**Product**
A small foldable camera quadcopter drone for a consumer brand, made under contract.

**Who it is for**
- First-time flyers aged 14 and up, who want pictures on their phone and a drone that fits a coat pocket or small bag.
- They fly indoors and outdoors in calm, dry weather. They will hit walls, land badly and fold it in a hurry.

**Volume**
- 200,000 a year.

**Size and mass**
- Folded, with blade guards removed: within 140 x 100 x 60 mm.
- Ready to fly, with guards on: no more than 300 mm wide.
- No more than 140 g with guards.

**Flight**
- 0.14 h (about 8 minutes) on a charge.
- On a charged battery, full throttle lifts at least 1.4 times the drone's weight.
- If something blocks a rotor, all motors stop by themselves within half a second.

**Handling**
- Folds and unfolds by hand, and stays open in flight.
- Each arm takes a 10 N push at its rotor, from the finger that swings it home.
- Blade guards go on and come off without tools.
- The user swaps the battery without tools. Charging it outside the drone is fine.

**Camera**
- Live video to a phone over Wi-Fi.
- The user sets the view by hand, from level to at least 70 degrees down, and it stays there in flight.

**Must work with**
- Micro-USB B charging leads.
- The 2.4 GHz band for control and video.

**Left open**
- Processes, suppliers and the look of the body, which should suit a sporty toy.

# The design

**What the folded size decides**

Flight time pulls toward large rotors and the pocket pulls toward small ones. For a given lift, ideal hover power is inversely proportional to rotor diameter, so a 55 mm rotor needs about twice the power of a 107 mm one. I choose 107 mm, with arms of 66 mm from hinge to rotor. Each blade is 47 mm long from its own pivot, so it can lie back along its arm.

My first layout has all four arms in one plane, folding toward each other beside the body. Two 66 mm arms with pods of 10.3 mm radius then need hinges at least 66 + 66 + 20.6 = 153 mm apart, which already exceeds 140 mm. So I use two layers. The rear arms' undersides lie 5.5 mm above the floor and the front ones' at 28.5 mm. The rear arms swing forward by 112 degrees, then the front arms swing back by 110 over them. A folded rear hub cap tops out at 27.1 mm, which leaves only 0.25 mm under the nose tray that carries the front arms. But the eye's play on its post, about 0.14 mm over 9.6 mm, lets the hub rise by 0.9 mm and strike the tray.

The price is an order of folding: rear guards off, blades laid back, rear arms in, front arms in.

**Getting lift from a small motor**

Flat out, I expect a rotor to need 4.9 mN m. The coreless brushed motor that fits an 11 mm arm (8.1 x 16.7 mm, 53,000 rpm unloaded at 3.4 V) stalls at 4.8 mN m, so direct drive can't work. A reduction of 5.25 to 1 at 85% efficiency turns 1.1 mN m from the motor into 4.9 at the rotor.

A spur gear would need the motor upright. Can and shaft stand 21.6 mm, against the 16 mm pod I can otherwise have. With two layers to stack, I want thin pods. So the motor lies along the arm, and an 8-tooth pinion drives a 42-tooth crown gear from below.

At about 8,500 rpm, 4.9 mN m is 4.4 W per rotor. If half of that becomes ideal lifting power, each rotor gives about 0.47 N, or 48 g, and the four give 190 g.

The pinion is PA6 and the crown gear acetal, module 0.3. The gear is pressed on a steel shaft in two bronze bushes, with 0.2 mm of end play. At rest it stands on the lower bush, with the teeth close to bottoming. Lift raises it and opens the mesh.

The blades hang loose on 2.4 mm pins. Spin throws them straight, and a blade that hits something swings back.

**Arms that stay open**

Each arm root is an eye on a post of about 5.3 mm, whose lower part belongs to the lower shell and whose top to the upper one. A screw from below draws the two together. The ends of the windows in the shell are the stops. Ten newtons at the rotor gives 10 x 66 / 8.6 = 77 N at a front arm's stop, and 10 x 66 / 4.5 = 147 N at a rear one, which ends nearer the hinge. So the open stops have solid blocks in the lower shell, and the eye has spokes, a thicker wall and a cross rib.

A separate spring and ball would add pieces, so the arm's cover ends in a tongue 2.4 mm thick. Its ridge drops into a slot at each end of the swing and the tongue stays bent by about 0.4 mm there, for about 4 N. The flanks give 4 N x 1.2 x 4.8 mm = 23 mN m before friction, against 4.9 from the rotor. The cover's root gives a little, so the true force may be nearer 3 N, and creep in the bent tongue will lower it further. A blocked rotor pulls 21 mN m for a moment, or up to 26 on a full cell, and then the detent needs its friction too; if that fails, its flanks must be steeper.

**Mouldings and materials**

At 200,000 a year all the structural plastic is injection moulded. Shells, arms, covers and camera parts are ABS, with walls mostly of 1 to 1.2 mm and draft in the direction of pull. Blades and guards are PP, because they must bend and come back. The nose lens is PC. Left and right arms are mirrored; one rear cover serves both sides.

**A battery that comes out of the tail**

15 W for 0.14 h is 2.1 Wh. A 3.7 V, 750 mAh lithium polymer cell holds 2.8 Wh. I put it in a cased pack, 24 mm wide and 72.5 mm long, that slides in from the tail. A hatch underneath would cut through the belly that carries the rear hinges. The pack's end stands out of the body, where a pinch frees the latch. Its micro-USB socket is in its side, so it charges when out. The opening there is 8.4 mm wide, too narrow for the grip of most leads, so the socket overhangs its board by 1.2 mm and its mouth lies only 0.2 mm inside the pack's side. A charger chip on that board, not drawn, stands between the lead's 5 V and the cell: it gives 0.5 A, ends at 4.2 V and stops if the cell gets hot.

I expect 8 A flat out and 14 A with one rotor blocked and three flat out. The battery plug is rated 15 A. Each motor has its own 9 A plug and switch, against 7.8 A at stall, and a shunt that shows the controller a blocked rotor. Those stall figures are for 3.4 V: a full cell at 4.2 V could push 9.6 A through a motor's plug and over 15 A through the battery's, so their makers must confirm that short overload.

A rotor that won't stop can cut a finger and a stalled motor can burn one. With those four switches alone, stopping them would rest on firmware, or on pulling the battery. So the flight board has a common switch ahead of the four, a MOSFET 3.3 mm square that costs 0.06 V at 8 A. The controller can open it. A watchdog beside it opens it by itself when the firmware has sent no pulse for about 0.1 s, and resets the controller, which then leaves it open. A hang in flight therefore drops the drone, which the brand has yet to be asked about.

**Camera and guards**

The camera housing turns on two trunnions in split cheeks under the nose. O-rings give the friction, and the bracket stops the housing at 5 degrees up and 80 down.

Full hoops round each rotor would weigh more and widen the drone. Instead an open ring clips under each pod and carries two struts to a bow, about 5 mm beyond the blade tips. The struts are 1.6 x 2.5 mm. They fend off a brush, not a crash.

**Leads, assembly and service**

Motor leads pass round the hinge sleeve, leave through a notch in the top of the eye and form a loose loop to the flight board. Video has a 4-way plug and the lights a 3-way one, so the video lead can't enter the lights' socket. A ribbon runs from the camera through a slot in the nose.

Arms are built upside down: shaft and gear, motor, then the cover with four screws. The lower shell takes camera, lens, lights, video board, battery housing and flight board. The arms drop on their posts, the leads plug in, and six screws from below close the upper shell. Rotors, battery and guards go on last. One screw frees a rotor's blades, and the same six open the body.

**Check against the brief**

- Folded size: met, about 126 x 88 x 50 mm without guards, against 140 x 100 x 60.
- Width open: met, 272 mm over the guards, against 300.
- Mass: met on estimate. I budget 108 g; it could grow to 120 g and still pass the 140 g limit.
- Flight time: to be tested. 15 W leaves a margin, but if hover takes 5 A, 0.14 h uses 2.6 of the 2.8 Wh.
- Lift: to be tested. 190 g is 1.6 times 120 g on a charged cell, and drops toward 1.3 as it empties.
- Blocked rotor: to be tested. The firmware is to cut the motors' power within 0.2 s. If it hangs, the watchdog is to cut their supply in about 0.1 s, which is to be tested too. Neither brakes the rotors, so their run-down within the half second must be worked out; if it takes longer, each motor needs a braking switch.
- Folding by hand, staying open, and 10 N on an arm: to be tested, for the gap over the folded rear hubs, the detent's force and the 77 to 147 N at the stops. The front layer must first go up by about 1 mm, to clear the rear hubs.
- Guards without tools: to be tested for force. I expect about 4 N on and 14 N off.
- Hitting walls, bad landings and hurried folding: not shown. Drop, wall and folding tests must settle what to thicken in struts, legs and arms.
- Battery swap: no tool needed; the latch's pinch force is to be tested.
- Camera: 80 degrees down against 70, met. Holding its angle in flight is to be tested.
- Micro-USB B: to be tested. The socket is on the pack's board, but no lead has been tried in it. Wi-Fi video and control at 2.4 GHz: to be tested.

Another weak spot remains. The crown gear's rim runs 0.24 mm from a screw boss, so nothing may stand proud of it.

design.py (build123d, millimetres) builds the pieces and their assembly, and ends with product, the parts list, where each made piece names the folder of its shop programs. Its other words: bodies: what moves as one, the first standing still; joins: how the copies of a body hold; joints: a tree, each at 0 in the pose drawn; stops: copies that meet at the end of a range; couples: gears, screws, belts and cables; followers: pushed along until they touch; cables: drawn only; order: each copy with the way it comes from, and how far; show: about six seconds of the product at work; bends: pressed aside as the other moves; limbs: a latch, tab or flap that bends as part of its piece; yearly: how many are made in a year; spec: the ratings, loads, sizes and flows of such a product; drives: what moves each axis; balances: it walks, flies, swims or balances. Part 1 of 3:

FILE: design.py
"""Folding camera quadcopter: two shells, four swing-in arms with geared rotors, a tilting camera and a slide-in battery."""
import functools
import math

from build123d import *


WALL, CAP_WALL = 1.0, 1.15
DRAFT = math.tan(math.radians(1))
PIN_DRAFT = math.tan(math.radians(0.6))
PLAY, SLIP = 0.15, 0.15  # between mouldings that slide on each other; round a dowel, on the diameter
SIDES = (1, -1)
UP = (Align.CENTER, Align.CENTER, Align.MIN)
DOWN = (Align.CENTER, Align.CENTER, Align.MAX)

# Tapping screws: diameter, pilot hole, clearance hole, counterbore, boss
SMALL, SMALL_PILOT, SMALL_HOLE, SMALL_SINK, SMALL_BOSS = 1.4, 1.1, 1.5, 3.0, 3.1
LARGE, LARGE_PILOT, LARGE_HOLE, LARGE_SINK, LARGE_BOSS = 1.7, 1.3, 1.9, 3.5, 3.8

# Arm axes on the +x side: hinge (x, y, underside of the arm), heading when open, swing to the folded stop
FRONT_HINGE, FRONT_HEADING, FRONT_FOLD = (18.8, -33.7, 28.5), -30, 110
REAR_HINGE, REAR_HEADING, REAR_FOLD = (21.2, 37, 5.5), 30, -112
ARM_L = 66  # hinge to rotor

# Arm: x from the hinge to the rotor, +y the side that it folds to, z from its underside
ARM_H, ARM_EDGE, COVER_T = 10.8, 1.0, 1.1
EYE_R, NECK_HALF, POD_R = 5.9, 5.5, 10.3
FLARE_X, FLARE_R = 49.5, 14
FRONT_WEB, REAR_WEB = (9, 0.5, 11.6), (7.5, 1.5, 8)  # web at the root: where it starts, x and y of its tip
ROOT_STEP, ROOT_LINES = 0.7, {FRONT_WEB: (8.5, 17.5), REAR_WEB: (1, 16)}  # the root is lower, up to a slanted line: its x at y = -8 and 8
PIP_AT, PIP_D, PIP_H = (8, 1), 1.7, 0.35  # on the root of each front arm
DOME_TOP, DOME_R, DOME_FLAT = 13, 9.6, 5.5
VENTS, VENT_Y, VENT_W = ((44.3, 3.8), (49.7, 3.8), (54.3, 2.8)), 2, 1.25  # middle, length
POST_D, POST_H, EYE_BORE, SLEEVE_D = 5.2, 6, 5.4, 7.3
STOP_PAD, STOP_RIB_X = (2.6, 12.4), 8.6
TONGUE_ARCH = (3.2, 3.7)  # half width and height of the arch in that rib, in which the detent's tongue bends
SPOKES = ((-42, 7.4), (-90, 5.4), (-145, 5.4))  # from the eye's sleeve to its wall: bearing and reach
GRIP_X, GRIP_Y, LEAD_D = 32, 1.2, 0.7  # the rib that grips the motor's leads
LEAD_NOTCH = (140, 4)  # bearing and width of the leads' way out of the eye, open to the top
TONGUE_ROOT, TONGUE_W, TONGUE_T, RIDGE_X, RIDGE_L, RIDGE_H = 21, 8.6, 2.4, 4.8, 1.4, 1.1  # detent
RIDGE_HALF, DETENT_SLOT = (1.27, 0.35), (1.54, 1.04)  # the ridge is drawn free: the slot's flanks keep the tongue bent by 0.4, which is 4 N
EYE_LIFT = 0.05  # over the eye; with the play under it the arm has 0.2
ROOT_SCREW, ROOT_SEAT = 23.5, 3.2
POD_SCREWS = [(ARM_L - 9.3, s * 5.5) for s in SIDES]
RIM_SCREW, RIM_BOSS, RIM_RIB = 8.8, 3, 3.4  # the third screw round the gear, beyond the rotor's axis, keeps a leg from prising the cover open
CUP_RIBS = (-148, -90, 90, 148)  # bearings of the ribs that tie the leg and the lower bush to the cover's rim
GROOVE_R, GROOVE_Z, GROOVE_END, SPIGOT_H = 9.1, -1.8, -5.5, 0.8  # the guard's seat under the pod
LEG_AT, FOOT_D = (ARM_L - 0.6, -2.9), 4.4
LEG_ROOT, LEG_RIB = 7.4, (1.6, 1.1)  # two crossed ribs

# Drive, in the arm's frame
MOTOR_D, MOTOR_L, MOTOR_NOSE, MOTOR_SHAFT, MOTOR_OUT = 8.1, 16.7, 3, 1, 4.9
MOTOR_X, MOTOR_Z = ARM_L - 9.6, 5.45
MOTOR_PLAY = 0.25  # behind the can, which is sold 16.5 to 16.9 long
BAND_BORE, BAND_D, BAND_W, BAND_AT, CRADLE_D = 7.9, 8.8, 2.6, (4.15, 14.9), 8.76
MODULE, PINION_TEETH, CROWN_TEETH, SHIFT, BACKLASH = 0.3, 8, 42, 0.3, 0.11
RATIO = CROWN_TEETH / PINION_TEETH
PINION_AT, PINION_L, COLLAR_R, COLLAR_L = 1.25, 3.6, 1.6, 1
PINION_TIP, PINION_ROOT = 1.55, 0.91
CROWN_IN, CROWN_OUT, CROWN_ROOT_Z, GEAR_HUB_D = 6.05, 7.05, MOTOR_Z + PINION_TIP + 0.1, 4.4
CROWN_R, CROWN_WEB = CROWN_OUT + 0.05, 0.9
BUSH_BORE, BUSH_D, BUSH_L, BUSH_BOSS, BUSH_PROUD = 2.5, 4, 2.5, 6.3, 0.2
LOWER_BUSH_Z, UPPER_BUSH_Z = -1, 9.6
JOURNAL_D, SEAT_D, SEAT_Z, SHAFT_Z = 2.46, 2.6, (2.6, 8.6), (-0.8, 16.6)
HEX_FLATS, HEX_Z, HEX_PLAY = 2.1, 13.1, 0.06  # the hexagon that drives the hub
TAP_DEPTH, TAP_DRILL, TAP_DRILL_DEPTH, TAP_PITCH = 2.7, 1.1, 3.3, 0.3  # M1.4 in the shaft's end, for the screw that holds the rotor on
END_PLAY = (0.08, 0.12)  # under and over the crown gear; at rest it stands on the lower bush, and lift opens the mesh
PRESS, KNURL_PRESS, FLATS_PRESS = 0.04, 0.08, 0.09  # interference in plastic, on the diameter

# Rotor, heights in the arm's frame
HUB_Z, HUB_COLLAR, HUB_PLATE_Z, HUB_POST_Z, HUB_POST = 13.3, 6.6, (16.6, 17.8), 19.6, (2.5, 3.2)
CAP_Z, HUB_SCREW_L = (20.1, 21.6), 6
PIVOT_R, PIVOT_D, HUB_W, HUB_WAIST = 6.3, 2.4, 6.2, 7.4
BLADE_Z, BLADE_ROOT_T, BLADE_ROOT_D, BLADE_PAD, PAD_RISE = 18.95, 2, 6, 7.8, 0.5
BLADE_PLAN = [(2.4, -2, 0), (6.8, -5.4, 6), (47, -3, 1.2), (47, 3.3, 1.2), (9.4, 8.6, 8), (3.5, 2.4, 0)]
# Blade sections: x, leading y, trailing y, pitch, thickness, how far the chord lies below the root's middle
BLADE_ROWS = [(2, -5, 7, 0, 1.2, 0.45), (6, -5.8, 8.4, 12, 1.2, 0.6), (12, -6, 9, 27, 1.2, 1), (23, -5.4, 7.8, 23, 1.05, 0.9), (35, -4.7, 6.2, 19, 0.95, 0.7), (48, -4, 4.6, 15, 0.85, 0.5)]
BLADE_CAMBER, BLADE_EDGE = 0.06, 0.6
BLADE_SWING = (-103, 105)  # of a clockwise blade, against the hub's post
HUB_HEADINGS = (20, 215, 157, 208)
BLADE_ANGLES = ((96, -2), (27, 47), (38, 103), (-1, 85))

# Guard: origin on the rotor axis, heights in the arm's frame
GUARD_RING_R, STRUT_W, STRUT_T = 10.9, 1.6, 2.5
HOOK_X, HOOK_Y, HOOK_LEAN = -2.9, 7.9, 1  # a barb on each jaw drops behind a step of the groove, which leans 45 degrees so that a pull on the tab frees it
JAW_PRELOAD = 0.25  # by which each free jaw is closer than its seat
TINE_X, TINE_Y, TINE_PLAY, TINE_FLARE_X = 3.4, (1.8, 3.8), 0.1, 6.2  # two tines reach into the cover and take the twist of a glancing blow
STRUT_PLAN = [(-3, 11.3), (66, 8.5)]  # outer edge
GUARD_BEND_X, GUARD_BEND_R, GUARD_SLOPE = 34.5, 27, 68
BOW_TOP, BOW_HALF, BOW_CORNER = 24.5, 5.4, 5
TAB_END, TAB_W, TAB_T, TAB_ROOT = 16, 5.2, 1.1, 12.8

# Body: half outlines are (x, y, corner radius) from nose to tail
PLAN = [(0, -67.2, 24), (22.5, -52, 13), (25.4, -37, 40), (25.4, -15.5, 12), (18, -4, 2), (18, 50, 5), (0, 53.3, 60)]
PLAN_Z = 24.5  # height at which both shells have that outline
TUB = [(12.8, -47.5, 4), (12.8, -29, 4), (18, -17, 6), (18, 50, 5), (0, 53.3, 60)]
LUGS = [(16, 20.2, 0), (27.2, 24.6, 4), (27.2, 40.3, 4), (16, 49.4, 0)]
LUG_TOP = 19
CROWN = [(-65, 10, 32.9), (-61, 15, 37), (-57, 19.6, 39.7), (-52, 23.4, 41.9), (-46, 26.4, 43.6), (-38, 27.8, 45.1), (-28, 27.7, 46.1), (-18, 27.1, 46.6), (-10, 25, 46.7),
         (-3, 21.2, 46.7), (5, 19.4, 46.6), (16, 19.3, 46.3), (30, 19.2, 45.4), (40, 19.1, 44.2), (46, 18.9, 43), (50, 18.2, 41.6), (54, 16.5, 39)]  # y, half width, top
CROWN_DEPTH, CROWN_WALL = 11, 1.9
ARCH = ((-1, 0), (-1, 0.9), (-0.75, 1.15), (0.75, 1.15), (1, 0.9), (1, 0))  # control points of the crown's section
FLOOR, TRAY = REAR_HINGE[2] - PLAY, FRONT_HINGE[2] - PLAY  # upper faces of the belly and of the nose tray
BELLY_EDGE = 2
NOSE_SEAM, TAIL_SEAM, SEAM_SLOPE = 32.5, 16.5, (0, 14)
FRONT_WINDOW_END, REAR_WINDOW_END = -4, 20.6
FRONT_STOP = (6.5, 11, -8.6, -5)  # block behind the front arm's open stop, in the arm's frame
REAR_STOP, STOP_PIN, STOP_PIN_D = [(16.9, 41, 0), (23.5, 43, 0), (16.9, 48.4, 0)], (18.9, 44.7), 2  # and the rear arm's, pinned to the upper shell
DECK_STEP, RECESS_DEPTH, TAIL_DEPTHS = 0.7, 1.4, (0.45, 0.95)
DECK = [(0, -58.1, 22), (11.2, -54.5, 0), (11.7, -51.8, 0), (13.6, -49.4, 0), (18.9, -23.5, 0), (12.7, -1.7, 0), (12.5, 22.8, 0), (16.2, 28.2, 0), (24, 28.2, 0), (24, 60, 0)]
DECK_CORING = [(17, -21, 2), (11.3, -1.7, 2), (11.2, 12, 2)]
HOOD, HOOD_LEAN = [(0, -52, 14), (6.2, -50.4, 1), (15, -22.5, 0)], 1.6
HATCH, HATCH_LEAN = [(8.6, 14.5, 0), (6, 23.5, 0)], 5
TAIL_PANEL = [(5.8, 31.6, 0), (19, 55, 0)]
TAIL_WELL = [(5.4, 32.1, 0), (11.1, 42, 0), (7, 43.9, 0)]
CHANNEL = [(12.9, -1.9, 0), (19, -23.5, 0), (15.4, -41.5, 0), (21.2, -23, 0), (15.6, -5.3, 0)]
LAMP = [(21, -43.8, 0), (14.2, -49.7, 0), (12.3, -52.1, 0), (12, -54, 0), (19.4, -47.9, 0), (19.3, -51.6, 0), (19.9, -50.8, 0)]
SCOOP = [(13.7, 22.4, 0), (13.9, 11, 0), (15.7, 11.6, 0), (16.9, 24.6, 0), (16, 25.8, 0)]
SCOOP_RIB = [(14.7, 21.6, 0), (14.6, 14.5, 0), (15, 14.5, 0), (15.8, 23, 0)]
RECESS_PADS = ([(11.6, -0.5, 0), (17.8, -23.5, 0), (14, -42, 0), (13.3, -48.5, 0), (10.6, -51.5, 0), (10.4, -55.2, 0), (17.6, -53, 0), (20.2, -50, 0), (22, -42, 0), (17.6, -43, 0), (22.1, -23, 0), (16, -4, 0)],
               [(12.3, 23, 0), (12.8, 10.2, 0), (16.2, 10.6, 0), (16.4, 27.2, 0), (15, 27.2, 0)])
CURTAIN = [(13.1, -20.5, 0), (14.3, -20.5, 0), (17.2, -3.4, 0), (16, -3.4, 0)]  # wall behind the folded front arm
FIN_Y, FIN_W, FIN_TOP = (20.3, 29), 1.5, 46.6
NOSE_SCREWS = [(s * 19, -46.5) for s in SIDES]
BELLY_VENTS = (5, 3.6, 1.4, 12, -35)  # count, pitch, width, length, y
BUTTON_Y, BUTTON_D, BUTTON_HOLE, BUTTON_TOP, BUTTON_SEAT, BUTTON_FLANGE = -0.7, 9.8, 10.9, 46.7, 44.3, 12.6
BUTTON_RIM = BUTTON_SEAT - 0.5  # the flange stands clear, so that no sum of tolerances holds the switch down
LENS_Z, LENS_END, LENS_OUT, LENS_IN = 30, -52, 0.9, 2.2
LED_AT, LED_PITCH = (12.5, -50.5, 31.2), 2.5

# Camera: origin on the tilt axis
CAMERA_AXIS = (0, -58.5, 19.8)
CAMERA_W, CAMERA_H, CAMERA_FACE, CAMERA_TILT = 18.4, 12, 8.3, (-5, 80)
BEZEL_L, BEZEL_STEP, WINDOW = 1.1, 0.35, (15.4, 8.4)
CHEEK_R, CHEEK_X, CHEEK_DISC_R, CHEEK_DISC_X, CHEEK_GROOVE = 6.5, (9.7, 16.9), 5, 17.8, 15.9
CHEEK_SCREW, CHEEK_SEAT = (14.3, 3), 4.2
CHEEK_PIN, CHEEK_CORING = (11.3, -4.3), (11.2, 4)
TRUNNION_D, TRUNNION_END, TRUNNION_BORE = 4.5, 12.4, 4.66
RING_BORE, RING_CORD, RING_X = 3, 1, 10.95  # O-ring 3 x 1
SENSOR_W, SENSOR_Y, BARREL_D, CAMERA_PIN_X, DOWEL_D = 8.5, (-4, -1), 6.5, 6.4, 1.5
BRACKET_SCREWS, BRACKET_BACK, BRACKET_TOP = [(s * 9.3, 8.6) for s in SIDES], 10.4, TRAY - WALL - CAMERA_AXIS[2]
STOP_Z, STOP_L = -3.6, 1.8  # the bar that the housing's underside meets when it looks down
STOP_Y = (CAMERA_H / 2 + STOP_Z * math.cos(math.radians(CAMERA_TILT[1]))) / math.sin(math.radians(CAMERA_TILT[1]))
RIBBON_W, RIBBON_Y, RIBBON_Z = 13, -50.4, -2.5  # slots that pass the 12.5 mm tail of a 24-way 0.5 mm ribbon

# Battery pack and its housing
PACK_W, PACK_H, PACK_Y, PACK_SPLIT = 24, 13.8, (-13, 59.5), 12.3
PACK_Z, HEADROOM, NOSE_PLAY = FLOOR + 0.05, 0.2, 0.08
CELL, CELL_Y, CELL_Z, CELL_PLAY, RAIL_X = (20, 48, 9), 2.8, PACK_Z + 3.1, 0.3, 8.2
LATCH_W, LATCH_Y, LATCH_T, LATCH_TAPER, LATCH_TRAVEL = 13, (34, PACK_Y[1]), (2, 1.3), (42, 49), 2.5
LATCH_LIFT = round(math.degrees(math.asin(LATCH_TRAVEL / (LATCH_Y[1] - LATCH_Y[0]))), 1)
BARB_W, BARB_Y, BARB_H = 8, (46.2, 48.6), 0.8
GRIP_RIBS = (54.3, 56.3, 58.3)  # finger and thumb pinch the tail here, which frees the latch, and draw the pack out
PACK_BOARD, PACK_BOARD_AT = (21.2, 13), (0, -5.2, 8)
PACK_BOARD_PINS = [(s * 8.6, -9.8) for s in SIDES]
BOARD_T, BOARD_CORNER = 1.0, 1.5
COUPLER_W, COUPLER_H, COUPLER_L, BLADE_PITCH = 8.4, 3.2, 5.5, 4
CELL_PADS = [(-8.6, -1.2), (-3.8, -1.2), (-0.6, -1.2)]  # minus, plus, thermistor
PLUG_BACK = PACK_Y[0] - 3.8
USB_Y, USB_W = -3.6, 8.4
USB_SOCKET, USB_INSET = (5, 7.5, 2.5), 0.2  # length, width, height; its mouth lies that far inside the pack's side
HOUSING_HALF, HOUSING_TOP, HOUSING_END = PACK_W / 2 + 0.3 + WALL, PACK_Z + PACK_H + HEADROOM + WALL, 47.5
HOUSING_SCREWS = [(s * 15.2, y) for y in (4, 45.6) for s in SIDES]

# Boards and plugs
FLIGHT_BOARD, FLIGHT_AT = (30, 46), (0, 5, 25.5)
FLIGHT_SCREWS = [(s * 11, y) for y in (-11.5, 25.5) for s in SIDES]
MOTOR_PLUGS, MOTOR_PITCH = [(s * 11.8, y) for y in (-6.1, 20.1) for s in SIDES], 2.5
MOTOR_PADS = [[(x, y + pole * math.copysign(MOTOR_PITCH / 2, y)) for pole in SIDES] for x, y in MOTOR_PLUGS]  # plus, toward the board's end, then the switched minus
CAMERA_PLUG, LIGHT_PLUG, SIGNAL_PITCH = (-4.3, -7.4), (4.9, -7.4), 1.25
SUPPLY_PADS = [(s * 2.4, -15.5) for s in SIDES]  # minus, plus
BAROMETER_AT = (6.2, 6.6)
COMMON_SWITCH, COMMON_SWITCH_AT, WATCHDOG_AT = (3.3, 3.3, 0.8), (-2.4, -11.8), (2.4, -11.8)  # beside the supply's pads
SWITCH_H, SWITCH_BODY_H, SWITCH_BUTTON, SWITCH_TRAVEL = 9.5, 3.5, 3.5, 0.25
VIDEO_BOARD, VIDEO_AT = (22, 23), (0, -29.2, 19)
VIDEO_SCREWS = [(s * 8.3, -20.4) for s in SIDES]
VIDEO_PLUG, RIBBON_SOCKET_Y, COAX_AT = (0, -20.4), -37, (8.2, -26)
ANTENNA_D, ANTENNA_L, ANTENNA_Y = 3, 30, -42


# ---------------------------------------------------------------- shapes that many pieces use

def outline_edges(corners, z=0, inset=0):
    """Lines and arcs round corners (x, y, radius) at height z, moved inward by inset."""
    points = [Vector(x, y, z) for x, y, _ in corners]
    hand = math.copysign(1, sum(a.cross(b).Z for a, b in zip(points, points[1:] + points[:1])))
    turns = []
    for k, (point, corner) in enumerate(zip(points, corners)):
        come, go = (point - points[k - 1]).normalized(), (points[(k + 1) % len(points)] - point).normalized()
        a, b = (Vector(-v.Y, v.X) * hand for v in (come, go))
        turn = math.atan2(come.cross(go).Z, come.dot(go)) * hand
        point = point + (a + b) * (inset / (1 + a.dot(b)))
        radius = corner[2] - math.copysign(1, turn) * inset if corner[2] else 0
        run = radius * math.tan(abs(turn) / 2)
        turns.append((point - come * run, point + (go - come).normalized() * radius * (1 / math.cos(turn / 2) - 1), point + go * run))
    edges = []
    for (start, middle, end), following in zip(turns, turns[1:] + turns[:1]):
        if (end - start).length > 1e-6:
            edges.append(Edge.make_three_point_arc(start, middle, end))
        if (following[0] - end).length > 1e-6:
            edges.append(Edge.make_line(end, following[0]))
    return edges


def outline(corners, z=0, inset=0):
    return Wire(outline_edges(corners, z, inset))


def drafted(corners, *levels, on=Plane.XY):
    """A solid through the outline at each level (height, inset)."""
    return Solid.make_loft([on * outline(corners, z, inset) for z, inset in levels], ruled=True)


def tapered(corners, root, tip, inset=0, slope=DRAFT, on=Plane.XY):
    """The outline, narrowing by the draft from height root to height tip."""
    return drafted(corners, (root, inset), (tip, inset + abs(tip - root) * slope), on=on)


def prism(corners, z0, z1, inset=0, on=Plane.XY):
    return Solid.extrude(Face(on * outline(corners, z0, inset)), on.z_dir * (z1 - z0))


def peg(x, y, root, tip, d, slope=PIN_DRAFT, on=Plane.XY):
    """A boss or core pin, d across at its root."""
    seat = Plane(on.from_local_coords((x, y, root)), z_dir=on.z_dir * (tip - root))
    length = abs(tip - root)
    return Solid.make_cone(d / 2, d / 2 - length * slope, length, seat) if slope else Solid.make_cylinder(d / 2, length, seat)


def rod(x, y, z0, z1, d, on=Plane.XY):
    return peg(x, y, z0, z1, d, 0, on)


def seat(x, y, mouth, floor, d, slope=0, on=Plane.XY):
    """A hole with a lead-in at its mouth, d across at half its depth."""
    return peg(x, y, mouth, floor, d + slope * abs(floor - mouth), slope, on) + peg(x, y, mouth, mouth + math.copysign(0.3, floor - mouth), d + 0.4, 1, on)


def dowel(x, y, root, tip, d, slope=0, on=Plane.XY):
    """A pin with a lead-in at its tip."""
    shoulder = tip - math.copysign(0.3, tip - root)
    return peg(x, y, root, shoulder, d, slope, on) + peg(x, y, shoulder, tip, d - 2 * slope * abs(shoulder - root), 0.7, on)


def oblong(x0, x1, y0, y1, radius=0):
    return [(x0, y0, radius), (x1, y0, radius), (x1, y1, radius), (x0, y1, radius)]


def flipped(corners, side):
    return [(side * x, y, r) for x, y, r in corners]


def both_sides(half):
    return half + [(-x, y, r) for x, y, r in reversed(half) if x]


def mirrored(piece, about=Plane.XZ):
    with BuildPart() as other_hand:
        add(piece)
        mirror(about=about, mode=Mode.REPLACE)
    return other_hand.part


def round_end(radius, distance, half):
    """Half width at the tip of an outline that runs from that half width, that far from an end's centre, into the end's radius."""
    reach = math.hypot(distance, half)
    return radius * math.tan(math.pi / 4 + (math.asin(radius / reach) - math.asin(half / reach)) / 2)


def along(origin, heading, x, y=0):
    """The point x ahead of origin and y to its left."""
    a = math.radians(heading)
    return origin[0] + x * math.cos(a) - y * math.sin(a), origin[1] + x * math.sin(a) + y * math.cos(a)


# ---------------------------------------------------------------- shells

@functools.cache
def crown(wall=0):
    """All that lies under the body's arched top, or under the inside of a wall."""
    sections = []
    for k, (y, half, top) in enumerate(CROWN):
        a, b = CROWN[max(k - 1, 0)], CROWN[min(k + 1, len(CROWN) - 1)]
        spring = top - CROWN_DEPTH
        half -= 0.65 * wall * math.hypot(1, (b[1] - a[1]) / (b[0] - a[0]))
        rise = CROWN_DEPTH - wall * math.hypot(1, (b[2] - a[2]) / (b[0] - a[0]))
        arch = Edge.make_bezier(*[(u * half, y, spring + v * rise) for u, v in ARCH])
        sections.append(Wire([arch, *Wire.make_polygon([(half, y, spring), (half, y, 0), (-half, y, 0), (-half, y, spring)], close=False).edges()]))
    return Solid.make_loft(sections)


def upper_skin(share=0):
    """The top of the body, inset by that share of its wall."""
    foot = TAIL_SEAM - 2
    return crown(share * CROWN_WALL) & tapered(both_sides(PLAN), foot - share, 50, share * CAP_WALL + (foot - share - PLAN_Z) * DRAFT)


def crown_height(x, y):
    """Near enough to lay an edge on the crown."""
    a, b = next(((a, b) for a, b in zip(CROWN, CROWN[1:]) if y <= b[0]), CROWN[-2:])
    half, top = (u + (v - u) * min((y - a[0]) / (b[0] - a[0]), 1) for u, v in zip(a[1:], b[1:]))
    return top - CROWN_DEPTH * (1 - (1 - min(abs(x) / half, 0.93) ** 2.8) ** (1 / 2.8))


def ramped(corners, *steps):
    """An upright body whose wall slopes where it passes the crown, through steps of (height over the crown, inset)."""
    def ring(inset, rise=None, z=0):
        pairs = zip(outline_edges(corners, z, inset), outline_edges(corners))
        return Wire([Edge.make_spline([edge @ t + (0, 0, 0 if rise is None else rise + crown_height((datum @ t).X, (datum @ t).Y)) for t in (0, 0.5, 1)], parameters=[0, 0.5, 1]) for edge, datum in pairs])

    return Solid.make_loft([ring(steps[0][1], z=25), *[ring(inset, rise) for rise, inset in steps], ring(steps[-1][1], z=52)], ruled=True)


def lowered(depth, wall=0, lean=0, about=0):
    """The crown, let down by depth; with a lean it sinks further toward the nose from y = about."""
    return crown(wall).moved(Location((0, 0, -depth))).rotate(Axis((0, about, BUTTON_TOP), (1, 0, 0)), lean)


def recess(corners, depth, lean=0, about=0):
    """A sunk panel with sloping sides, whose floor follows the crown."""
    return ramped(corners, (-depth - 1, 0.2), (0.8, -1.1)) - lowered(depth, 0, lean, about)


def upper_room():
    """The inside keeps the wall even: higher under the deck, lower under the deep recesses."""
    room = upper_skin(1) + (prism(both_sides(DECK_CORING), NOSE_SEAM, 50) & lowered(-DECK_STEP, CROWN_WALL))
    for side in SIDES:
        for pad in RECESS_PADS:
            room -= prism(flipped(pad, side), NOSE_SEAM + 1, 50) - lowered(RECESS_DEPTH - DECK_STEP - 0.15, CROWN_WALL)
    return room


def under_seam():
    return prism([(-90, -20, 0), (90, -20, 0), (90, TAIL_SEAM, 0), (SEAM_SLOPE[1], TAIL_SEAM, 0), (SEAM_SLOPE[0], NOSE_SEAM, 0), (-90, NOSE_SEAM, 0)], -60, 60, on=Plane.YZ)


def arm_window(hinge, heading, fold, end, side):
    """Outline of what an arm sweeps through the wall: its edges are the two stops."""
    back = -math.copysign(1, fold)
    near, far = along(hinge, heading, 0, back * EYE_R), along(hinge, heading, FLARE_X / 2, back * (EYE_R + NECK_HALF) / 2)
    return flipped([(*near, 0), (*far, 0), (far[0], end, 0), (15, end, 0), (15, near[1], 0)], side)


def upper_openings():
    """Arm windows and the battery's mouth in the upper shell."""
    top = FRONT_HINGE[2] + ARM_H + 0.2
    windows = [tapered(arm_window(FRONT_HINGE, FRONT_HEADING, FRONT_FOLD, FRONT_WINDOW_END, s), NOSE_SEAM - 1, top, -0.35) for s in SIDES]
    return windows + [prism(oblong(-PACK_W / 2 - 0.3, PACK_W / 2 + 0.3, 48, 60), TAIL_SEAM - 1, HOUSING_TOP - WALL)]


def upper_lugs(share=0):
    """The ears over the rear hinges."""
    inset, top = share * WALL, LUG_TOP - share * 1.1
    return drafted(both_sides(LUGS), (TAIL_SEAM - 1, inset), (top - 1.1 + share * 0.6, inset + 0.05), (top, inset + 1.2 - share * 0.6))


def make_upper_shell():
    with BuildPart() as shell:
        add(upper_skin())
        add(upper_lugs())
        # the shoulders lie a step below the deck
        add(prism(oblong(-30, 30, -70, 40), NOSE_SEAM + 0.5, 50) - lowered(DECK_STEP) - ramped(both_sides(DECK), (-DECK_STEP - 0.9, -1), (0.7, 0.35)), mode=Mode.SUBTRACT)
        add(recess(both_sides(HOOD), 0, HOOD_LEAN, HOOD[-1][1] - 0.5), mode=Mode.SUBTRACT)
        add(recess(both_sides(HATCH), 0, HATCH_LEAN, HATCH[-1][1] + 0.2), mode=Mode.SUBTRACT)
        for corners, depth in zip((TAIL_PANEL, TAIL_WELL), TAIL_DEPTHS):
            add(recess(both_sides(corners), depth), mode=Mode.SUBTRACT)
        for side in SIDES:
            add(prism(flipped(CHANNEL, side), NOSE_SEAM, 50) - lowered(RECESS_DEPTH), mode=Mode.SUBTRACT)
            add(ramped(flipped(LAMP, side), (-RECESS_DEPTH - 0.6, 0), (0.6, -0.9)) - lowered(RECESS_DEPTH - 0.1), mode=Mode.SUBTRACT)
            add(prism(flipped(SCOOP, side), NOSE_SEAM, 50) - prism(flipped(SCOOP_RIB, side), 0, 60) - lowered(RECESS_DEPTH), mode=Mode.SUBTRACT)
        add(tapered(oblong(-FIN_W / 2, FIN_W / 2, *FIN_Y), FIN_TOP - 1.8, FIN_TOP, slope=0.25))
        add([upper_room(), upper_lugs(1)], mode=Mode.SUBTRACT)
        add([under_seam(), *upper_openings()], mode=Mode.SUBTRACT)
        for side in SIDES:
            curtain = tapered(flipped(CURTAIN, side), 46, FRONT_HINGE[2], slope=0.009)
            add([curtain & lowered(RECESS_DEPTH + 0.3), curtain & prism(both_sides(DECK_CORING), NOSE_SEAM, 50, -0.2) & lowered(DECK_STEP + 0.2)])
        # each hinge boss is the top of its arm's journal, with a shoulder over the eye
        for (x, y, z), roof in ((FRONT_HINGE, 43), (REAR_HINGE, LUG_TOP - 0.5)):
            shoulder = z + ARM_H - ROOT_STEP + EYE_LIFT
            for side in SIDES:
                collar = peg(side * x, y, roof, shoulder, SLEEVE_D)
                add(collar & lowered(RECESS_DEPTH + 0.3) if roof > NOSE_SEAM else collar)
                add(dowel(side * x, y, shoulder, z + POST_H, POST_D, PIN_DRAFT))
                add(seat(side * x, y, z + POST_H, z + POST_H + 5, LARGE_PILOT, PIN_DRAFT), mode=Mode.SUBTRACT)
        for side in SIDES:
            add(dowel(side * STOP_PIN[0], STOP_PIN[1], LUG_TOP - 0.8, TAIL_SEAM - 3, STOP_PIN_D - SLIP, PIN_DRAFT))
        for x, y in NOSE_SCREWS:
            add(peg(x, y, 42, NOSE_SEAM - 1.5, LARGE_BOSS + 0.2) & lowered(RECESS_DEPTH + 0.3))
            add(seat(x, y, NOSE_SEAM - 1.5, NOSE_SEAM + 3.5, LARGE_PILOT, PIN_DRAFT), mode=Mode.SUBTRACT)
        add(rod(0, BUTTON_Y, BUTTON_SEAT, BUTTON_TOP - 0.8, BUTTON_FLANGE + 0.4))
        add(seat(0, BUTTON_Y, BUTTON_SEAT, 50, BUTTON_HOLE), mode=Mode.SUBTRACT)
    return shell.part


def lower_skin(share=0):
    """Tub, nose tray and rear lugs, inset by that share of the wall."""
    wall, top = share * WALL, NOSE_SEAM + 1 + share

    def bowl(half, floor, edge):
        z = floor - WALL + wall
        return drafted(both_sides(half), (z, wall + (PLAN_Z - z) * DRAFT + edge), (z + edge, wall + (PLAN_Z - z - edge) * DRAFT), (top, wall + (PLAN_Z - top) * DRAFT))

    lugs = tapered(both_sides(LUGS), TAIL_SEAM + share, FLOOR - WALL + wall, wall - 0.1)
    return bowl(TUB, FLOOR, BELLY_EDGE - 0.6 * wall) + bowl(PLAN, TRAY, 0.6 - 0.5 * wall) + lugs


def lower_openings():
    """Arm windows, the battery's mouth and the notch for the lens."""
    front = [drafted(arm_window(FRONT_HINGE, FRONT_HEADING, FRONT_FOLD, FRONT_WINDOW_END, s), (TRAY, 0), (TRAY + 6, -6 * DRAFT)) for s in SIDES]
    rear = [drafted(arm_window(REAR_HINGE, REAR_HEADING, REAR_FOLD, REAR_WINDOW_END, s), (FLOOR, 0), (FLOOR + 13, -13 * PIN_DRAFT)) for s in SIDES]
    mouth = drafted(oblong(-PACK_W / 2 - 0.2, PACK_W / 2 + 0.2, 46, 60), (FLOOR, 0), (FLOOR + 13, -13 * PIN_DRAFT))
    return [*front, *rear, mouth, prism(oblong(-30, 30, -70, LENS_END), LENS_Z, NOSE_SEAM + 1)]


def shell_screw_seats():
    """x, y and the height on which the head bears, for the six screws that close the shells."""
    return [(s * x, y, z + 0.4) for x, y, z in (FRONT_HINGE, REAR_HINGE) for s in SIDES] + [(x, y, TRAY + 0.6) for x, y in NOSE_SCREWS]


def detent_slot():
    """Its flanks have the slope of the ridge that lies on them."""
    mouth, throat = (width / 2 for width in DETENT_SLOT)
    depth = RIDGE_H * (mouth - throat) / (RIDGE_HALF[0] - RIDGE_HALF[1])
    return prism(both_sides([(mouth, 0, 0), (throat, -depth, 0), (throat, -WALL, 0)]), RIDGE_X - RIDGE_L / 2 - 0.15, RIDGE_X + RIDGE_L / 2 + 0.15, on=Plane.YZ)


def make_lower_shell():
    with BuildPart() as shell:
        add(lower_skin())
        add(under_seam(), mode=Mode.INTERSECT)
        add(lower_skin(1), mode=Mode.SUBTRACT)
        front_stop = [(*along(FRONT_HINGE, FRONT_HEADING, x, y), 0) for x, y, _ in oblong(*FRONT_STOP)]
        for side in SIDES:  # solid blocks behind the open stops
            for block, floor, seam in ((front_stop, TRAY, NOSE_SEAM), (REAR_STOP, FLOOR, TAIL_SEAM)):
                add(tapered(flipped(block, side), floor, seam, slope=PIN_DRAFT) & lower_skin(0.5))
            add(seat(side * STOP_PIN[0], STOP_PIN[1], TAIL_SEAM, FLOOR + 0.5, STOP_PIN_D - 0.1, PIN_DRAFT), mode=Mode.SUBTRACT)
        add(lower_openings(), mode=Mode.SUBTRACT)
        for (x, y, z), heading, fold in ((FRONT_HINGE, FRONT_HEADING, FRONT_FOLD), (REAR_HINGE, REAR_HEADING, REAR_FOLD)):
            for side in SIDES:
                add(dowel(side * x, y, z - PLAY, z + POST_H, POST_D + 0.15, PIN_DRAFT))
                for angle in (heading, heading + fold):  # detent slots, open and folded
                    add(Location((side * x, y, z - PLAY), (0, 0, 90 + side * (angle - 90))) * detent_slot(), mode=Mode.SUBTRACT)
        for x, y in NOSE_SCREWS:
            add(peg(x, y, TRAY, NOSE_SEAM - 1.5, LARGE_SINK + 2 * WALL))
        for x, y, z in shell_screw_seats():
            add([rod(x, y, z - 2, z, LARGE_SINK), peg(x, y, z + POST_H, z, LARGE_HOLE + 0.1)], mode=Mode.SUBTRACT)
        for x, y in HOUSING_SCREWS:
            add(peg(x, y, FLOOR - 0.3, TAIL_SEAM - 1.5, SMALL_BOSS + 0.2))
            add(tapered(oblong(*sorted((x, math.copysign(17.1, x))), y - 0.6, y + 0.6), FLOOR + 0.5, TAIL_SEAM - 1.5, slope=PIN_DRAFT))
            add(seat(x, y, TAIL_SEAM - 1.5, FLOOR + 0.3, SMALL_PILOT, PIN_DRAFT), mode=Mode.SUBTRACT)
        # posts and rests of the video board
        for x, y in VIDEO_SCREWS:
            add(peg(x, y, FLOOR, VIDEO_AT[2], SMALL_BOSS + 0.2))
            add(seat(x, y, VIDEO_AT[2], VIDEO_AT[2] - 4, SMALL_PILOT, PIN_DRAFT), mode=Mode.SUBTRACT)
            add(peg(x, RIBBON_SOCKET_Y, FLOOR, VIDEO_AT[2], 2.3))
        count, pitch, width, length, y = BELLY_VENTS
        with BuildSketch(Plane.XY.offset(FLOOR)):
            with Locations((0, y)), GridLocations(pitch, 0, count, 1):
                SlotOverall(length, width, rotation=90)
        extrude(amount=-WALL, mode=Mode.SUBTRACT)
        add(prism(oblong(-BARB_W / 2 - 0.4, BARB_W / 2 + 0.4, BARB_Y[0] - 0.2, BARB_Y[1] + 0.25), FLOOR - WALL, FLOOR), mode=Mode.SUBTRACT)
        add(prism(oblong(-COUPLER_W / 2, COUPLER_W / 2, PLUG_BACK - WALL - 0.05, PLUG_BACK - 0.05), FLOOR, FLOOR + 3))  # takes the push on the battery plug
        # nose: ribbon slot, bracket screws, light cradles, and pegs behind the lens
        add(prism(oblong(-RIBBON_W / 2, RIBBON_W / 2, RIBBON_Y - 0.8, RIBBON_Y + 0.8, 0.5), TRAY - WALL, TRAY), mode=Mode.SUBTRACT)
        for x, y in BRACKET_SCREWS:
            add(rod(x, CAMERA_AXIS[1] + y, TRAY - WALL, TRAY, SMALL_HOLE), mode=Mode.SUBTRACT)
        for side in SIDES:
            x, y, z = side * LED_AT[0], *LED_AT[1:]
            add(prism(oblong(x - 2.4, x + 2.4, y - 3, y - 1.2), TRAY, z - 0.3))
            add(rod(x, z, -y, -y + 4, 3.05, on=Plane.XZ), mode=Mode.SUBTRACT)
            add(dowel(side * 5, -58.5, TRAY, LENS_Z + 1, 1.8))
    return shell.part


def make_nose_lens():
    nose = both_sides(PLAN)
    with BuildPart() as lens:
        add(drafted(nose, (LENS_Z, -LENS_OUT), (NOSE_SEAM - 1.2, -LENS_OUT), (NOSE_SEAM - 0.6, 0.2), (NOSE_SEAM - 0.05, 0.3)))
        add(prism(nose, TRAY + 0.2, LENS_Z, WALL + 0.05))  # tongue behind the wall
        add(prism(nose, TRAY, NOSE_SEAM, LENS_IN), mode=Mode.SUBTRACT)
        add(prism(oblong(-30, 30, -70, LENS_END - 0.1), TRAY, NOSE_SEAM), mode=Mode.INTERSECT)
    return lens.part


def make_power_button():
    plunger_top = FLIGHT_AT[2] + BOARD_T + SWITCH_H
    with BuildPart() as button:
        add(rod(0, 0, BUTTON_RIM - CAP_WALL, BUTTON_RIM, BUTTON_FLANGE))
        add(drafted(oblong(-BUTTON_D / 2, BUTTON_D / 2, -BUTTON_D / 2, BUTTON_D / 2, BUTTON_D / 2), (BUTTON_RIM, 0), (BUTTON_TOP - 0.3, 0.05), (BUTTON_TOP, 0.35)))
        add(peg(0, 0, BUTTON_TOP, BUTTON_TOP - 0.3, BUTTON_D - 2, 0.3), mode=Mode.SUBTRACT)  # sunk field for the fingertip, inside a ring
        add(peg(0, 0, BUTTON_RIM - CAP_WALL, BUTTON_TOP - 1.35, BUTTON_D - 2 * CAP_WALL), mode=Mode.SUBTRACT)
        add(peg(0, 0, BUTTON_TOP - 1, plunger_top - 2.5, SWITCH_BUTTON + 2.4))  # stem
        add([seat(0, 0, plunger_top - 2.5, plunger_top, SWITCH_BUTTON + SLIP), peg(0, 0, plunger_top, BUTTON_TOP - 1.35, SWITCH_BUTTON - 0.8)], mode=Mode.SUBTRACT)
    return button.part


# ---------------------------------------------------------------- arms

def arm_outline(web):
    start, tip_x, tip_y = web
    pod, eye = round_end(POD_R, ARM_L - FLARE_X, NECK_HALF), round_end(EYE_R, FLARE_X, NECK_HALF)
    back = math.atan2(tip_y, tip_x) + math.acos(EYE_R / math.hypot(tip_x, tip_y))
    return [(-EYE_R, -eye, EYE_R), (FLARE_X, -NECK_HALF, FLARE_R), (ARM_L + POD_R, -pod, POD_R), (ARM_L + POD_R, pod, POD_R), (FLARE_X, NECK_HALF, FLARE_R),
            (start, EYE_R - 0.07, 5), (tip_x, tip_y, 1.8), (-EYE_R, EYE_R * math.tan((math.pi - back) / 2), EYE_R)]


def arm_root(web, shift=0):
    """Outline of the lower part at the root."""
    near, far = (x + shift for x in ROOT_LINES[web])
    return [(-20, -8, 0), (near, -8, 0), (far, 8, 0), (far, 20, 0), (-20, 20, 0)]


def dome(wall=0):
    with BuildPart() as cap:
        with BuildSketch(Plane.XZ):
            with BuildLine():
                base, top = (ARM_L + DOME_R - wall, ARM_H - 1.6 - wall / 2), (ARM_L + DOME_FLAT - wall / 4, DOME_TOP - wall)
                Polyline(base, (ARM_L, base[1]), (ARM_L, top[1]), top)
                TangentArc(top, base, tangent=(1, 0))
            make_face()
        revolve(axis=Axis((ARM_L, 0, 0), (0, 0, 1)))
    return cap.part


def arm_room(web, share=1):
    wall = share * WALL
    room = tapered(arm_outline(web), -1, ARM_H - wall, wall - DRAFT) - prism(arm_root(web, 1.4 * wall), ARM_H - wall - ROOT_STEP, ARM_H)
    return room + dome(wall)


def bush_seat(mouth, floor):
    """Eight flats that give under the bush, so that it grips through the mould's scatter without splitting the boss."""
    flats = [(*along((ARM_L, 0), 45 * k, (BUSH_D - FLATS_PRESS) / 2 / math.cos(math.pi / 8)), 0) for k in range(8)]
    return prism(flats, mouth, floor) + peg(ARM_L, 0, mouth, mouth + math.copysign(0.3, floor - mouth), BUSH_D + 0.4, 1)


def lead_notch():
    bearing, width = LEAD_NOTCH
    return tapered([(*along((0, 0), bearing, x, y), 0) for x, y, _ in oblong(SLEEVE_D / 2 + 0.3, 12, -width / 2, width / 2)], -1, ARM_H)


def cover_room():
    """Where the cover lies under the arm's walls."""
    return prism(oblong(TONGUE_ROOT, 100, -20, 20), -1, COVER_T)


@functools.cache
def arm(web):
    across = Plane.YZ
    with BuildPart() as body:
        add(tapered(arm_outline(web), 0, ARM_H))
        fillet(body.edges().group_by(Axis.Z)[-1], ARM_EDGE)
        add(drafted(arm_root(web), (ARM_H - ROOT_STEP, 0), (ARM_H + 0.1, -0.5)), mode=Mode.SUBTRACT)
        if web == FRONT_WEB:
            add(peg(*PIP_AT, ARM_H - ROOT_STEP, ARM_H - ROOT_STEP + PIP_H, PIP_D, 0.6))
        add(dome())
        add([arm_room(web), lead_notch(), cover_room()], mode=Mode.SUBTRACT)
        with BuildSketch(Plane.XY.offset(ARM_H)):
            for x, length in VENTS:
                with Locations((x, VENT_Y), (x, -VENT_Y)):
                    SlotOverall(length, VENT_W)
        extrude(amount=-WALL, mode=Mode.SUBTRACT)
        # inside
        roof, root_roof = ARM_H - WALL / 2, ARM_H - ROOT_STEP - 0.2
        add(peg(0, 0, root_roof, 0, SLEEVE_D + 0.1))
        add([peg(0, 0, 0, ARM_H, EYE_BORE + 0.1, 0.009), peg(0, 0, 0, 0.5, EYE_BORE + 0.7, 1)], mode=Mode.SUBTRACT)
        # a thicker wall, three spokes and a cross rib take the push of the open stop
        add(tapered(oblong(*STOP_PAD, 0.4 - EYE_R, 2.3 - EYE_R), root_roof, 0, slope=PIN_DRAFT))
        for bearing, reach in SPOKES:
            add(tapered([(*along((0, 0), bearing, x, y), 0) for x, y, _ in oblong(SLEEVE_D / 2 - 0.5, reach, -0.65, 0.65)], root_roof, 0, slope=PIN_DRAFT))
        add(tapered(oblong(STOP_RIB_X - 0.6, STOP_RIB_X + 0.6, 0.5 - EYE_R, EYE_R - 0.4), root_roof, 0, slope=PIN_DRAFT)
            - tapered(oblong(STOP_RIB_X - 2, STOP_RIB_X + 2, -TONGUE_ARCH[0], 4), -1, TONGUE_ARCH[1], slope=PIN_DRAFT)
            - tapered(oblong(STOP_RIB_X - 2, STOP_RIB_X + 2, 3.2, 4.7), -1, MOTOR_Z + 1.2, slope=PIN_DRAFT))
        add(tapered(oblong(GRIP_X - 0.55, GRIP_X + 0.55, 0.5 - NECK_HALF, NECK_HALF - 0.5), roof - 0.3, MOTOR_Z - 1.5, slope=PIN_DRAFT)
            - prism(oblong(GRIP_X - 1, GRIP_X + 1, GRIP_Y - LEAD_D + 0.03, GRIP_Y + LEAD_D - 0.03), 0, MOTOR_Z + LEAD_D / 2))
        for bearing in (-90, 90):  # the cover's spigot lands on these ribs, which take a hard landing
            add(tapered([(*along((ARM_L, 0), bearing, x, y), 0) for x, y, _ in oblong(GROOVE_R - 0.7, POD_R - 0.6, -0.6, 0.6)], ARM_H - 0.9, COVER_T + SPIGOT_H, slope=PIN_DRAFT))
        add(peg(ROOT_SCREW, 0, roof - 0.4, ROOT_SEAT, SMALL_BOSS + 0.2))
        add(seat(ROOT_SCREW, 0, ROOT_SEAT, ARM_H - WALL - 0.2, SMALL_PILOT, PIN_DRAFT), mode=Mode.SUBTRACT)
        for x, y in POD_SCREWS:
            add(peg(x, y, roof - 0.2, COVER_T, SMALL_BOSS))
            add(seat(x, y, COVER_T, ARM_H - WALL - 0.2, SMALL_PILOT, PIN_DRAFT), mode=Mode.SUBTRACT)
        add(peg(ARM_L + RIM_SCREW, 0, DOME_TOP - 1, COVER_T, RIM_BOSS) & arm_room(web, 0.5))
        add(seat(ARM_L + RIM_SCREW, 0, COVER_T, ARM_H - 2 * WALL, SMALL_PILOT, PIN_DRAFT), mode=Mode.SUBTRACT)
        # motor seat: two cradle ribs, a wall that takes its nose, and a stop behind it
        half = NECK_HALF - WALL / 2
        for back in BAND_AT:
            add(tapered(oblong(MOTOR_X - back - 0.5, MOTOR_X - back + 0.5, -half, half), roof - 0.3, MOTOR_Z + 1.9)
                - rod(0, MOTOR_Z, 0, ARM_L, CRADLE_D, on=across))
        add(tapered(oblong(MOTOR_X + 0.05, MOTOR_X + 1.05, -half, half), roof, MOTOR_Z - 1, slope=PIN_DRAFT)
            - rod(0, MOTOR_Z, 0, ARM_L, MOTOR_NOSE + 0.04, on=across) - prism(oblong(0, ARM_L, -MOTOR_NOSE / 2 - 0.02, MOTOR_NOSE / 2 + 0.02), 0, MOTOR_Z))
        add(prism(oblong(MOTOR_X - MOTOR_L - MOTOR_PLAY - WALL, MOTOR_X - MOTOR_L - MOTOR_PLAY, -half, half), MOTOR_Z + 2, roof - 0.3))
        add(peg(ARM_L, 0, DOME_TOP - WALL / 2, UPPER_BUSH_Z + BUSH_PROUD, BUSH_BOSS))
        add([bush_seat(UPPER_BUSH_Z + BUSH_PROUD, UPPER_BUSH_Z + BUSH_L), rod(ARM_L, 0, UPPER_BUSH_Z, DOME_TOP, BUSH_BORE + 0.4)], mode=Mode.SUBTRACT)
    return body.part


def make_front_right_arm():
    return arm(FRONT_WEB)


def make_front_left_arm():
    return mirrored(arm(FRONT_WEB))


def make_rear_right_arm():
    return mirrored(arm(REAR_WEB))


def make_rear_left_arm():
    return arm(REAR_WEB)


def hook_face(y):
    """The point at that y on the leaning step that a guard's barb drops behind."""
    return HOOK_X + HOOK_LEAN * (y - HOOK_Y), y, 0


def either_side(corners):
    """The outline and its mirror image in y."""
    return [[(x, side * y, r) for x, y, r in corners] for side in SIDES]


def rim_rib(play=0):
    """The rib between a guard's tines, about the rotor's axis; it ends round the rim screw."""
    half = RIM_RIB / 2 + play
    return [(BUSH_D / 2, -half, 0), (RIM_SCREW + half, -half, half), (RIM_SCREW + half, half, half), (BUSH_D / 2, half, 0)]


def guard_seats():
    """What is cut from the cup for a guard, about the rotor's axis: a notch for each barb, and a flared way in for the tines."""
    notches = either_side([hook_face(HOOK_Y), hook_face(GROOVE_R + 0.2), (GROOVE_END, GROOVE_R + 0.2, 0), (GROOVE_END, HOOK_Y, 0)])
    half = TINE_Y[1] + TINE_PLAY
    upper, lower = either_side([(TINE_X - 0.3, half, 0), (TINE_FLARE_X, half, 0), (*along((TINE_FLARE_X, half), 16, 6), 0)])
    return [prism(corners, GROOVE_Z, COVER_T + SPIGOT_H) for corners in (*notches, upper + lower[::-1])]

@functools.cache
def cover(foot, height):
    """The underside of an arm, with the guard's groove, the lower bush seat, the detent tongue and a leg that reaches height below it."""
    base, across = GROOVE_Z - COVER_T, Plane.YZ
    with BuildPart() as lid:
        add(prism(arm_outline(REAR_WEB), 0, COVER_T) & prism(oblong(TONGUE_ROOT + 0.1, ARM_L + GROOVE_END - 0.1, -20, 20), 0, COVER_T))
        tip = RIDGE_X - RIDGE_L / 2
        upper, lower = either_side([(tip, 2.4, 0), (TONGUE_ROOT, TONGUE_W / 2, 0)])
        add(prism(upper + lower[::-1], 0, TONGUE_T))
        add(prism(both_sides([(RIDGE_HALF[0], 0, 0), (RIDGE_HALF[1], -RIDGE_H, 0)]), tip, tip + RIDGE_L, on=across))
        add([rod(ARM_L, 0, base, COVER_T, 2 * GROOVE_R), peg(ARM_L, 0, COVER_T, COVER_T + SPIGOT_H, 2 * GROOVE_R, 0.1)])
        add(rod(ARM_L, 0, base, GROOVE_Z, 2 * POD_R) & prism(oblong(ARM_L + GROOVE_END, 100, -20, 20), base, 0))
        add(peg(ARM_L, 0, COVER_T + 1, GROOVE_Z, 2 * (GROOVE_R - WALL), DRAFT), mode=Mode.SUBTRACT)
        pod, top = Pos(ARM_L, 0), LOWER_BUSH_Z + BUSH_L - BUSH_PROUD
        ribs = [[(*along((0, 0), bearing, x, y), 0) for x, y, _ in oblong(BUSH_BOSS / 2 - 0.5, GROOVE_R - 0.5, -WALL / 2, WALL / 2)] for bearing in CUP_RIBS]
        half = TINE_Y[1] + TINE_PLAY
        guides = either_side([(0, half, 0), (7.6, half, 0), (7, half + WALL + 0.3, 0), (0, half + WALL, 0)])
        behind_notches = either_side([(-5, HOOK_Y - WALL, 0), (HOOK_X + 1.4, HOOK_Y - WALL, 0), (HOOK_X + 1.4, HOOK_Y + 0.5, 0), (HOOK_X, HOOK_Y + 0.5, 0)])
        add([pod * prism(corners, GROOVE_Z, COVER_T) for corners in ribs + guides + behind_notches])
        add([pod * room for room in guard_seats()], mode=Mode.SUBTRACT)
        add([peg(ARM_L, 0, GROOVE_Z, top, BUSH_BOSS), pod * prism(rim_rib(), base, COVER_T)])
        add([bush_seat(top, LOWER_BUSH_Z), rod(ARM_L, 0, GROOVE_Z, top, BUSH_BORE + 0.4), rod(ARM_L + RIM_SCREW, 0, base, COVER_T, SMALL_HOLE)], mode=Mode.SUBTRACT)
        if height > 10:
            for heading in (0, 90):
                levels = zip((base, 0.4 - height, -height), (LEG_ROOT, FOOT_D, FOOT_D - 0.8), (*LEG_RIB, LEG_RIB[1] - 0.2))
                add(Solid.make_loft([outline([(*along(foot, heading, x, y), r) for x, y, r in oblong(-width / 2, width / 2, -t / 2, t / 2, 0.35)], z) for z, width, t in levels], ruled=True))
        else:
            add(peg(*foot, base, -height, FOOT_D + 0.2, 0.1))
            fillet(lid.edges().group_by(Axis.Z)[0], 0.8)
        with BuildSketch():  # the motor's cooling air leaves here
            with Locations((MOTOR_X - sum(BAND_AT) / 2, 0)), GridLocations(0, 2 * VENT_Y, 1, 2):
                SlotOverall(7, VENT_W)
        extrude(amount=COVER_T, mode=Mode.SUBTRACT)
        for back in BAND_AT:
            add(prism(oblong(MOTOR_X - back - 0.5, MOTOR_X - back + 0.5, -NECK_HALF + 1.2, NECK_HALF - 1.2), COVER_T, MOTOR_Z - 2.4) - rod(0, MOTOR_Z, 0, ARM_L, CRADLE_D, on=across))
        for side in SIDES:  # lips that locate it between the arm's walls
            add(prism(oblong(ROOT_SCREW + 5, MOTOR_X - MOTOR_L - 3, *sorted((side * (NECK_HALF - 2), side * (NECK_HALF - 1.05)))), COVER_T, COVER_T + 1))
        add(prism(oblong(TONGUE_ROOT, ROOT_SCREW + 2.6, -TONGUE_W / 2, TONGUE_W / 2), 0, ROOT_SEAT))  # a stiff root for the tongue
        add(rod(ROOT_SCREW, 0, 0, ROOT_SEAT - WALL, SMALL_SINK), mode=Mode.SUBTRACT)
        for x, y in [(ROOT_SCREW, 0), *POD_SCREWS]:
            add(rod(x, y, 0, ROOT_SEAT, SMALL_HOLE), mode=Mode.SUBTRACT)
    return lid.part


def make_front_right_cover():
    return cover(LEG_AT, FRONT_HINGE[2])


def make_front_left_cover():
    return mirrored(cover(LEG_AT, FRONT_HINGE[2]))


def make_rear_cover():
    return cover((ARM_L, 0), REAR_HINGE[2])


# ---------------------------------------------------------------- gearing

def pinion_half_angle(radius):
    """Half the angle that a pinion tooth takes up at that radius."""
    pressure = math.radians(20)
    base = MODULE * PINION_TEETH / 2 * math.cos(pressure)
    here = math.acos(min(base / radius, 1))
    return (math.pi / 2 + 2 * SHIFT * math.tan(pressure)) / PINION_TEETH + math.tan(pressure) - pressure - math.tan(here) + here


def make_pinion():
    base = MODULE * PINION_TEETH / 2 * math.cos(math.radians(20))
    with BuildPart() as pinion:
        with BuildSketch():
            with BuildLine():
                for k in range(PINION_TEETH):
                    def flank(radius, side, tooth=k):
                        return along((0, 0), 360 * tooth / PINION_TEETH + side * math.degrees(pinion_half_angle(radius)), radius)
                    for side in SIDES:
                        Line(flank(PINION_ROOT, side), flank(base, side))
                        ThreePointArc(flank(base, side), flank((base + PINION_TIP) / 2, side), flank(PINION_TIP, side))
                    Line(flank(PINION_TIP, -1), flank(PINION_TIP, 1))
                    Line(flank(PINION_ROOT, 1), flank(PINION_ROOT, -1, k + 1))
            make_face()
        extrude(amount=PINION_L)
        Cylinder(COLLAR_R, COLLAR_L, align=UP)  # a full ring, which keeps its grip on the knurl
        add(seat(0, 0, 0, PINION_L, MOTOR_SHAFT - KNURL_PRESS), mode=Mode.SUBTRACT)
    return pinion.part


def make_crown_gear():
    root, tip = CROWN_ROOT_Z - MOTOR_Z, PINION_ROOT + 0.1  # above the pinion's axis
    base = MODULE * PINION_TEETH / 2 * math.cos(math.radians(20))
    sections = []
    for radius in (CROWN_IN, CROWN_OUT):  # at each radius the tooth is the rack that rolls with the pinion there
        rolling = radius / RATIO
        half = rolling * (math.pi / PINION_TEETH - pinion_half_angle(rolling)) - BACKLASH / 2
        slope = math.tan(math.acos(base / rolling))
        sections.append(Wire.make_polygon([(radius, s * (half + (h - rolling) * slope), MOTOR_Z + h) for s, h in ((-1, tip), (1, tip), (1, root + 0.02), (-1, root + 0.02))]))
    with BuildPart() as gear:
        add(rod(0, 0, CROWN_ROOT_Z, CROWN_ROOT_Z + CROWN_WEB, 2 * CROWN_R))
        with PolarLocations(0, CROWN_TEETH, start_angle=180 / CROWN_TEETH):
            add(Solid.make_loft(sections, ruled=True))
        add([peg(0, 0, CROWN_ROOT_Z, LOWER_BUSH_Z + BUSH_L + END_PLAY[0], GEAR_HUB_D + 0.1), peg(0, 0, CROWN_ROOT_Z, UPPER_BUSH_Z - END_PLAY[1], GEAR_HUB_D)])
        add(seat(0, 0, UPPER_BUSH_Z - END_PLAY[1], 0, SEAT_D - KNURL_PRESS), mode=Mode.SUBTRACT)
    return gear.part


def hexagon(flats):
    return [(*along((0, 0), 60 * k, flats / math.sqrt(3)), 0) for k in range(6)]


def shaft_profile(journal=JOURNAL_D):
    """Radius and height; the gear's seat is knurled."""
    r, (foot, top) = journal / 2, SHAFT_Z
    return [(0, foot), (r - 0.3, foot), (r, foot + 0.3), (r, SEAT_Z[0] - 0.2), (SEAT_D / 2, SEAT_Z[0]), (SEAT_D / 2, SEAT_Z[1]), (r, SEAT_Z[1] + 0.2), (r, top - 0.3), (r - 0.25, top), (0, top)]


def make_rotor_shaft():
    top = SHAFT_Z[1]
    with BuildPart() as shaft:
        with BuildSketch(Plane.XZ):
            Polygon(*shaft_profile(), align=None)
        revolve(axis=Axis.Z)
        add(rod(0, 0, HEX_Z, top, SEAT_D) - prism(hexagon(HEX_FLATS), HEX_Z, top), mode=Mode.SUBTRACT)
        add([rod(0, 0, top, top - TAP_DEPTH, SMALL), rod(0, 0, top, top - TAP_DRILL_DEPTH, TAP_DRILL)], mode=Mode.SUBTRACT)
    return shaft.part


# ---------------------------------------------------------------- rotors and guards

def hub_outline():
    end, half, waist = PIVOT_R + HUB_W / 2, HUB_W / 2, HUB_WAIST / 2
    corner = round_end(half, PIVOT_R, waist)
    return [(end, -corner, half), (end, corner, half), (0, waist, 12), (-end, corner, half), (-end, -corner, half), (0, -waist, 12)]


def make_hub():
    with BuildPart() as hub:
        add(prism(hub_outline(), *HUB_PLATE_Z))
        add([peg(0, 0, HUB_PLATE_Z[0], HUB_Z, HUB_COLLAR, DRAFT), prism(oblong(-HUB_POST[0], HUB_POST[0], -HUB_POST[1], HUB_POST[1], 0.4), HUB_PLATE_Z[1], HUB_POST_Z)])
        add(dowel(PIVOT_R, 0, HUB_PLATE_Z[1], CAP_Z[1] - 0.2, PIVOT_D))
        add(seat(-PIVOT_R, 0, HUB_PLATE_Z[1], HUB_PLATE_Z[0], PIVOT_D + SLIP), mode=Mode.SUBTRACT)
        add(drafted(hexagon(HEX_FLATS + HEX_PLAY), (HUB_Z, -0.3), (HUB_Z + 0.3, 0), (SHAFT_Z[1], 0)), mode=Mode.SUBTRACT)  # its floor bears on the shaft's end
        add(seat(0, 0, HUB_POST_Z, SHAFT_Z[1], SMALL_HOLE), mode=Mode.SUBTRACT)
    return hub.part


def make_hub_cap():
    with BuildPart() as cap:
        add(prism(hub_outline(), *CAP_Z))
        fillet(cap.edges().group_by(Axis.Z)[-1], 0.4)
        add([rod(0, 0, HUB_POST_Z, CAP_Z[0], SMALL_SINK + 1.8), dowel(-PIVOT_R, 0, CAP_Z[0], HUB_PLATE_Z[0] + 0.2, PIVOT_D)])
        add(seat(PIVOT_R, 0, CAP_Z[0], CAP_Z[1], PIVOT_D + SLIP), mode=Mode.SUBTRACT)
        add([rod(0, 0, HUB_POST_Z + 0.9, CAP_Z[1], SMALL_SINK), rod(0, 0, HUB_POST_Z, CAP_Z[1], SMALL_HOLE)], mode=Mode.SUBTRACT)
    return cap.part


def camber_line(row):
    """Leading edge, middle and trailing edge of a blade section."""
    x, lead, trail, pitch, _, drop = row
    return [Vector(x, y, rise * (trail - lead) - y * math.tan(math.radians(pitch)) - drop) for y, rise in ((lead, 0), ((lead + trail) / 2, BLADE_CAMBER), (trail, 0))]
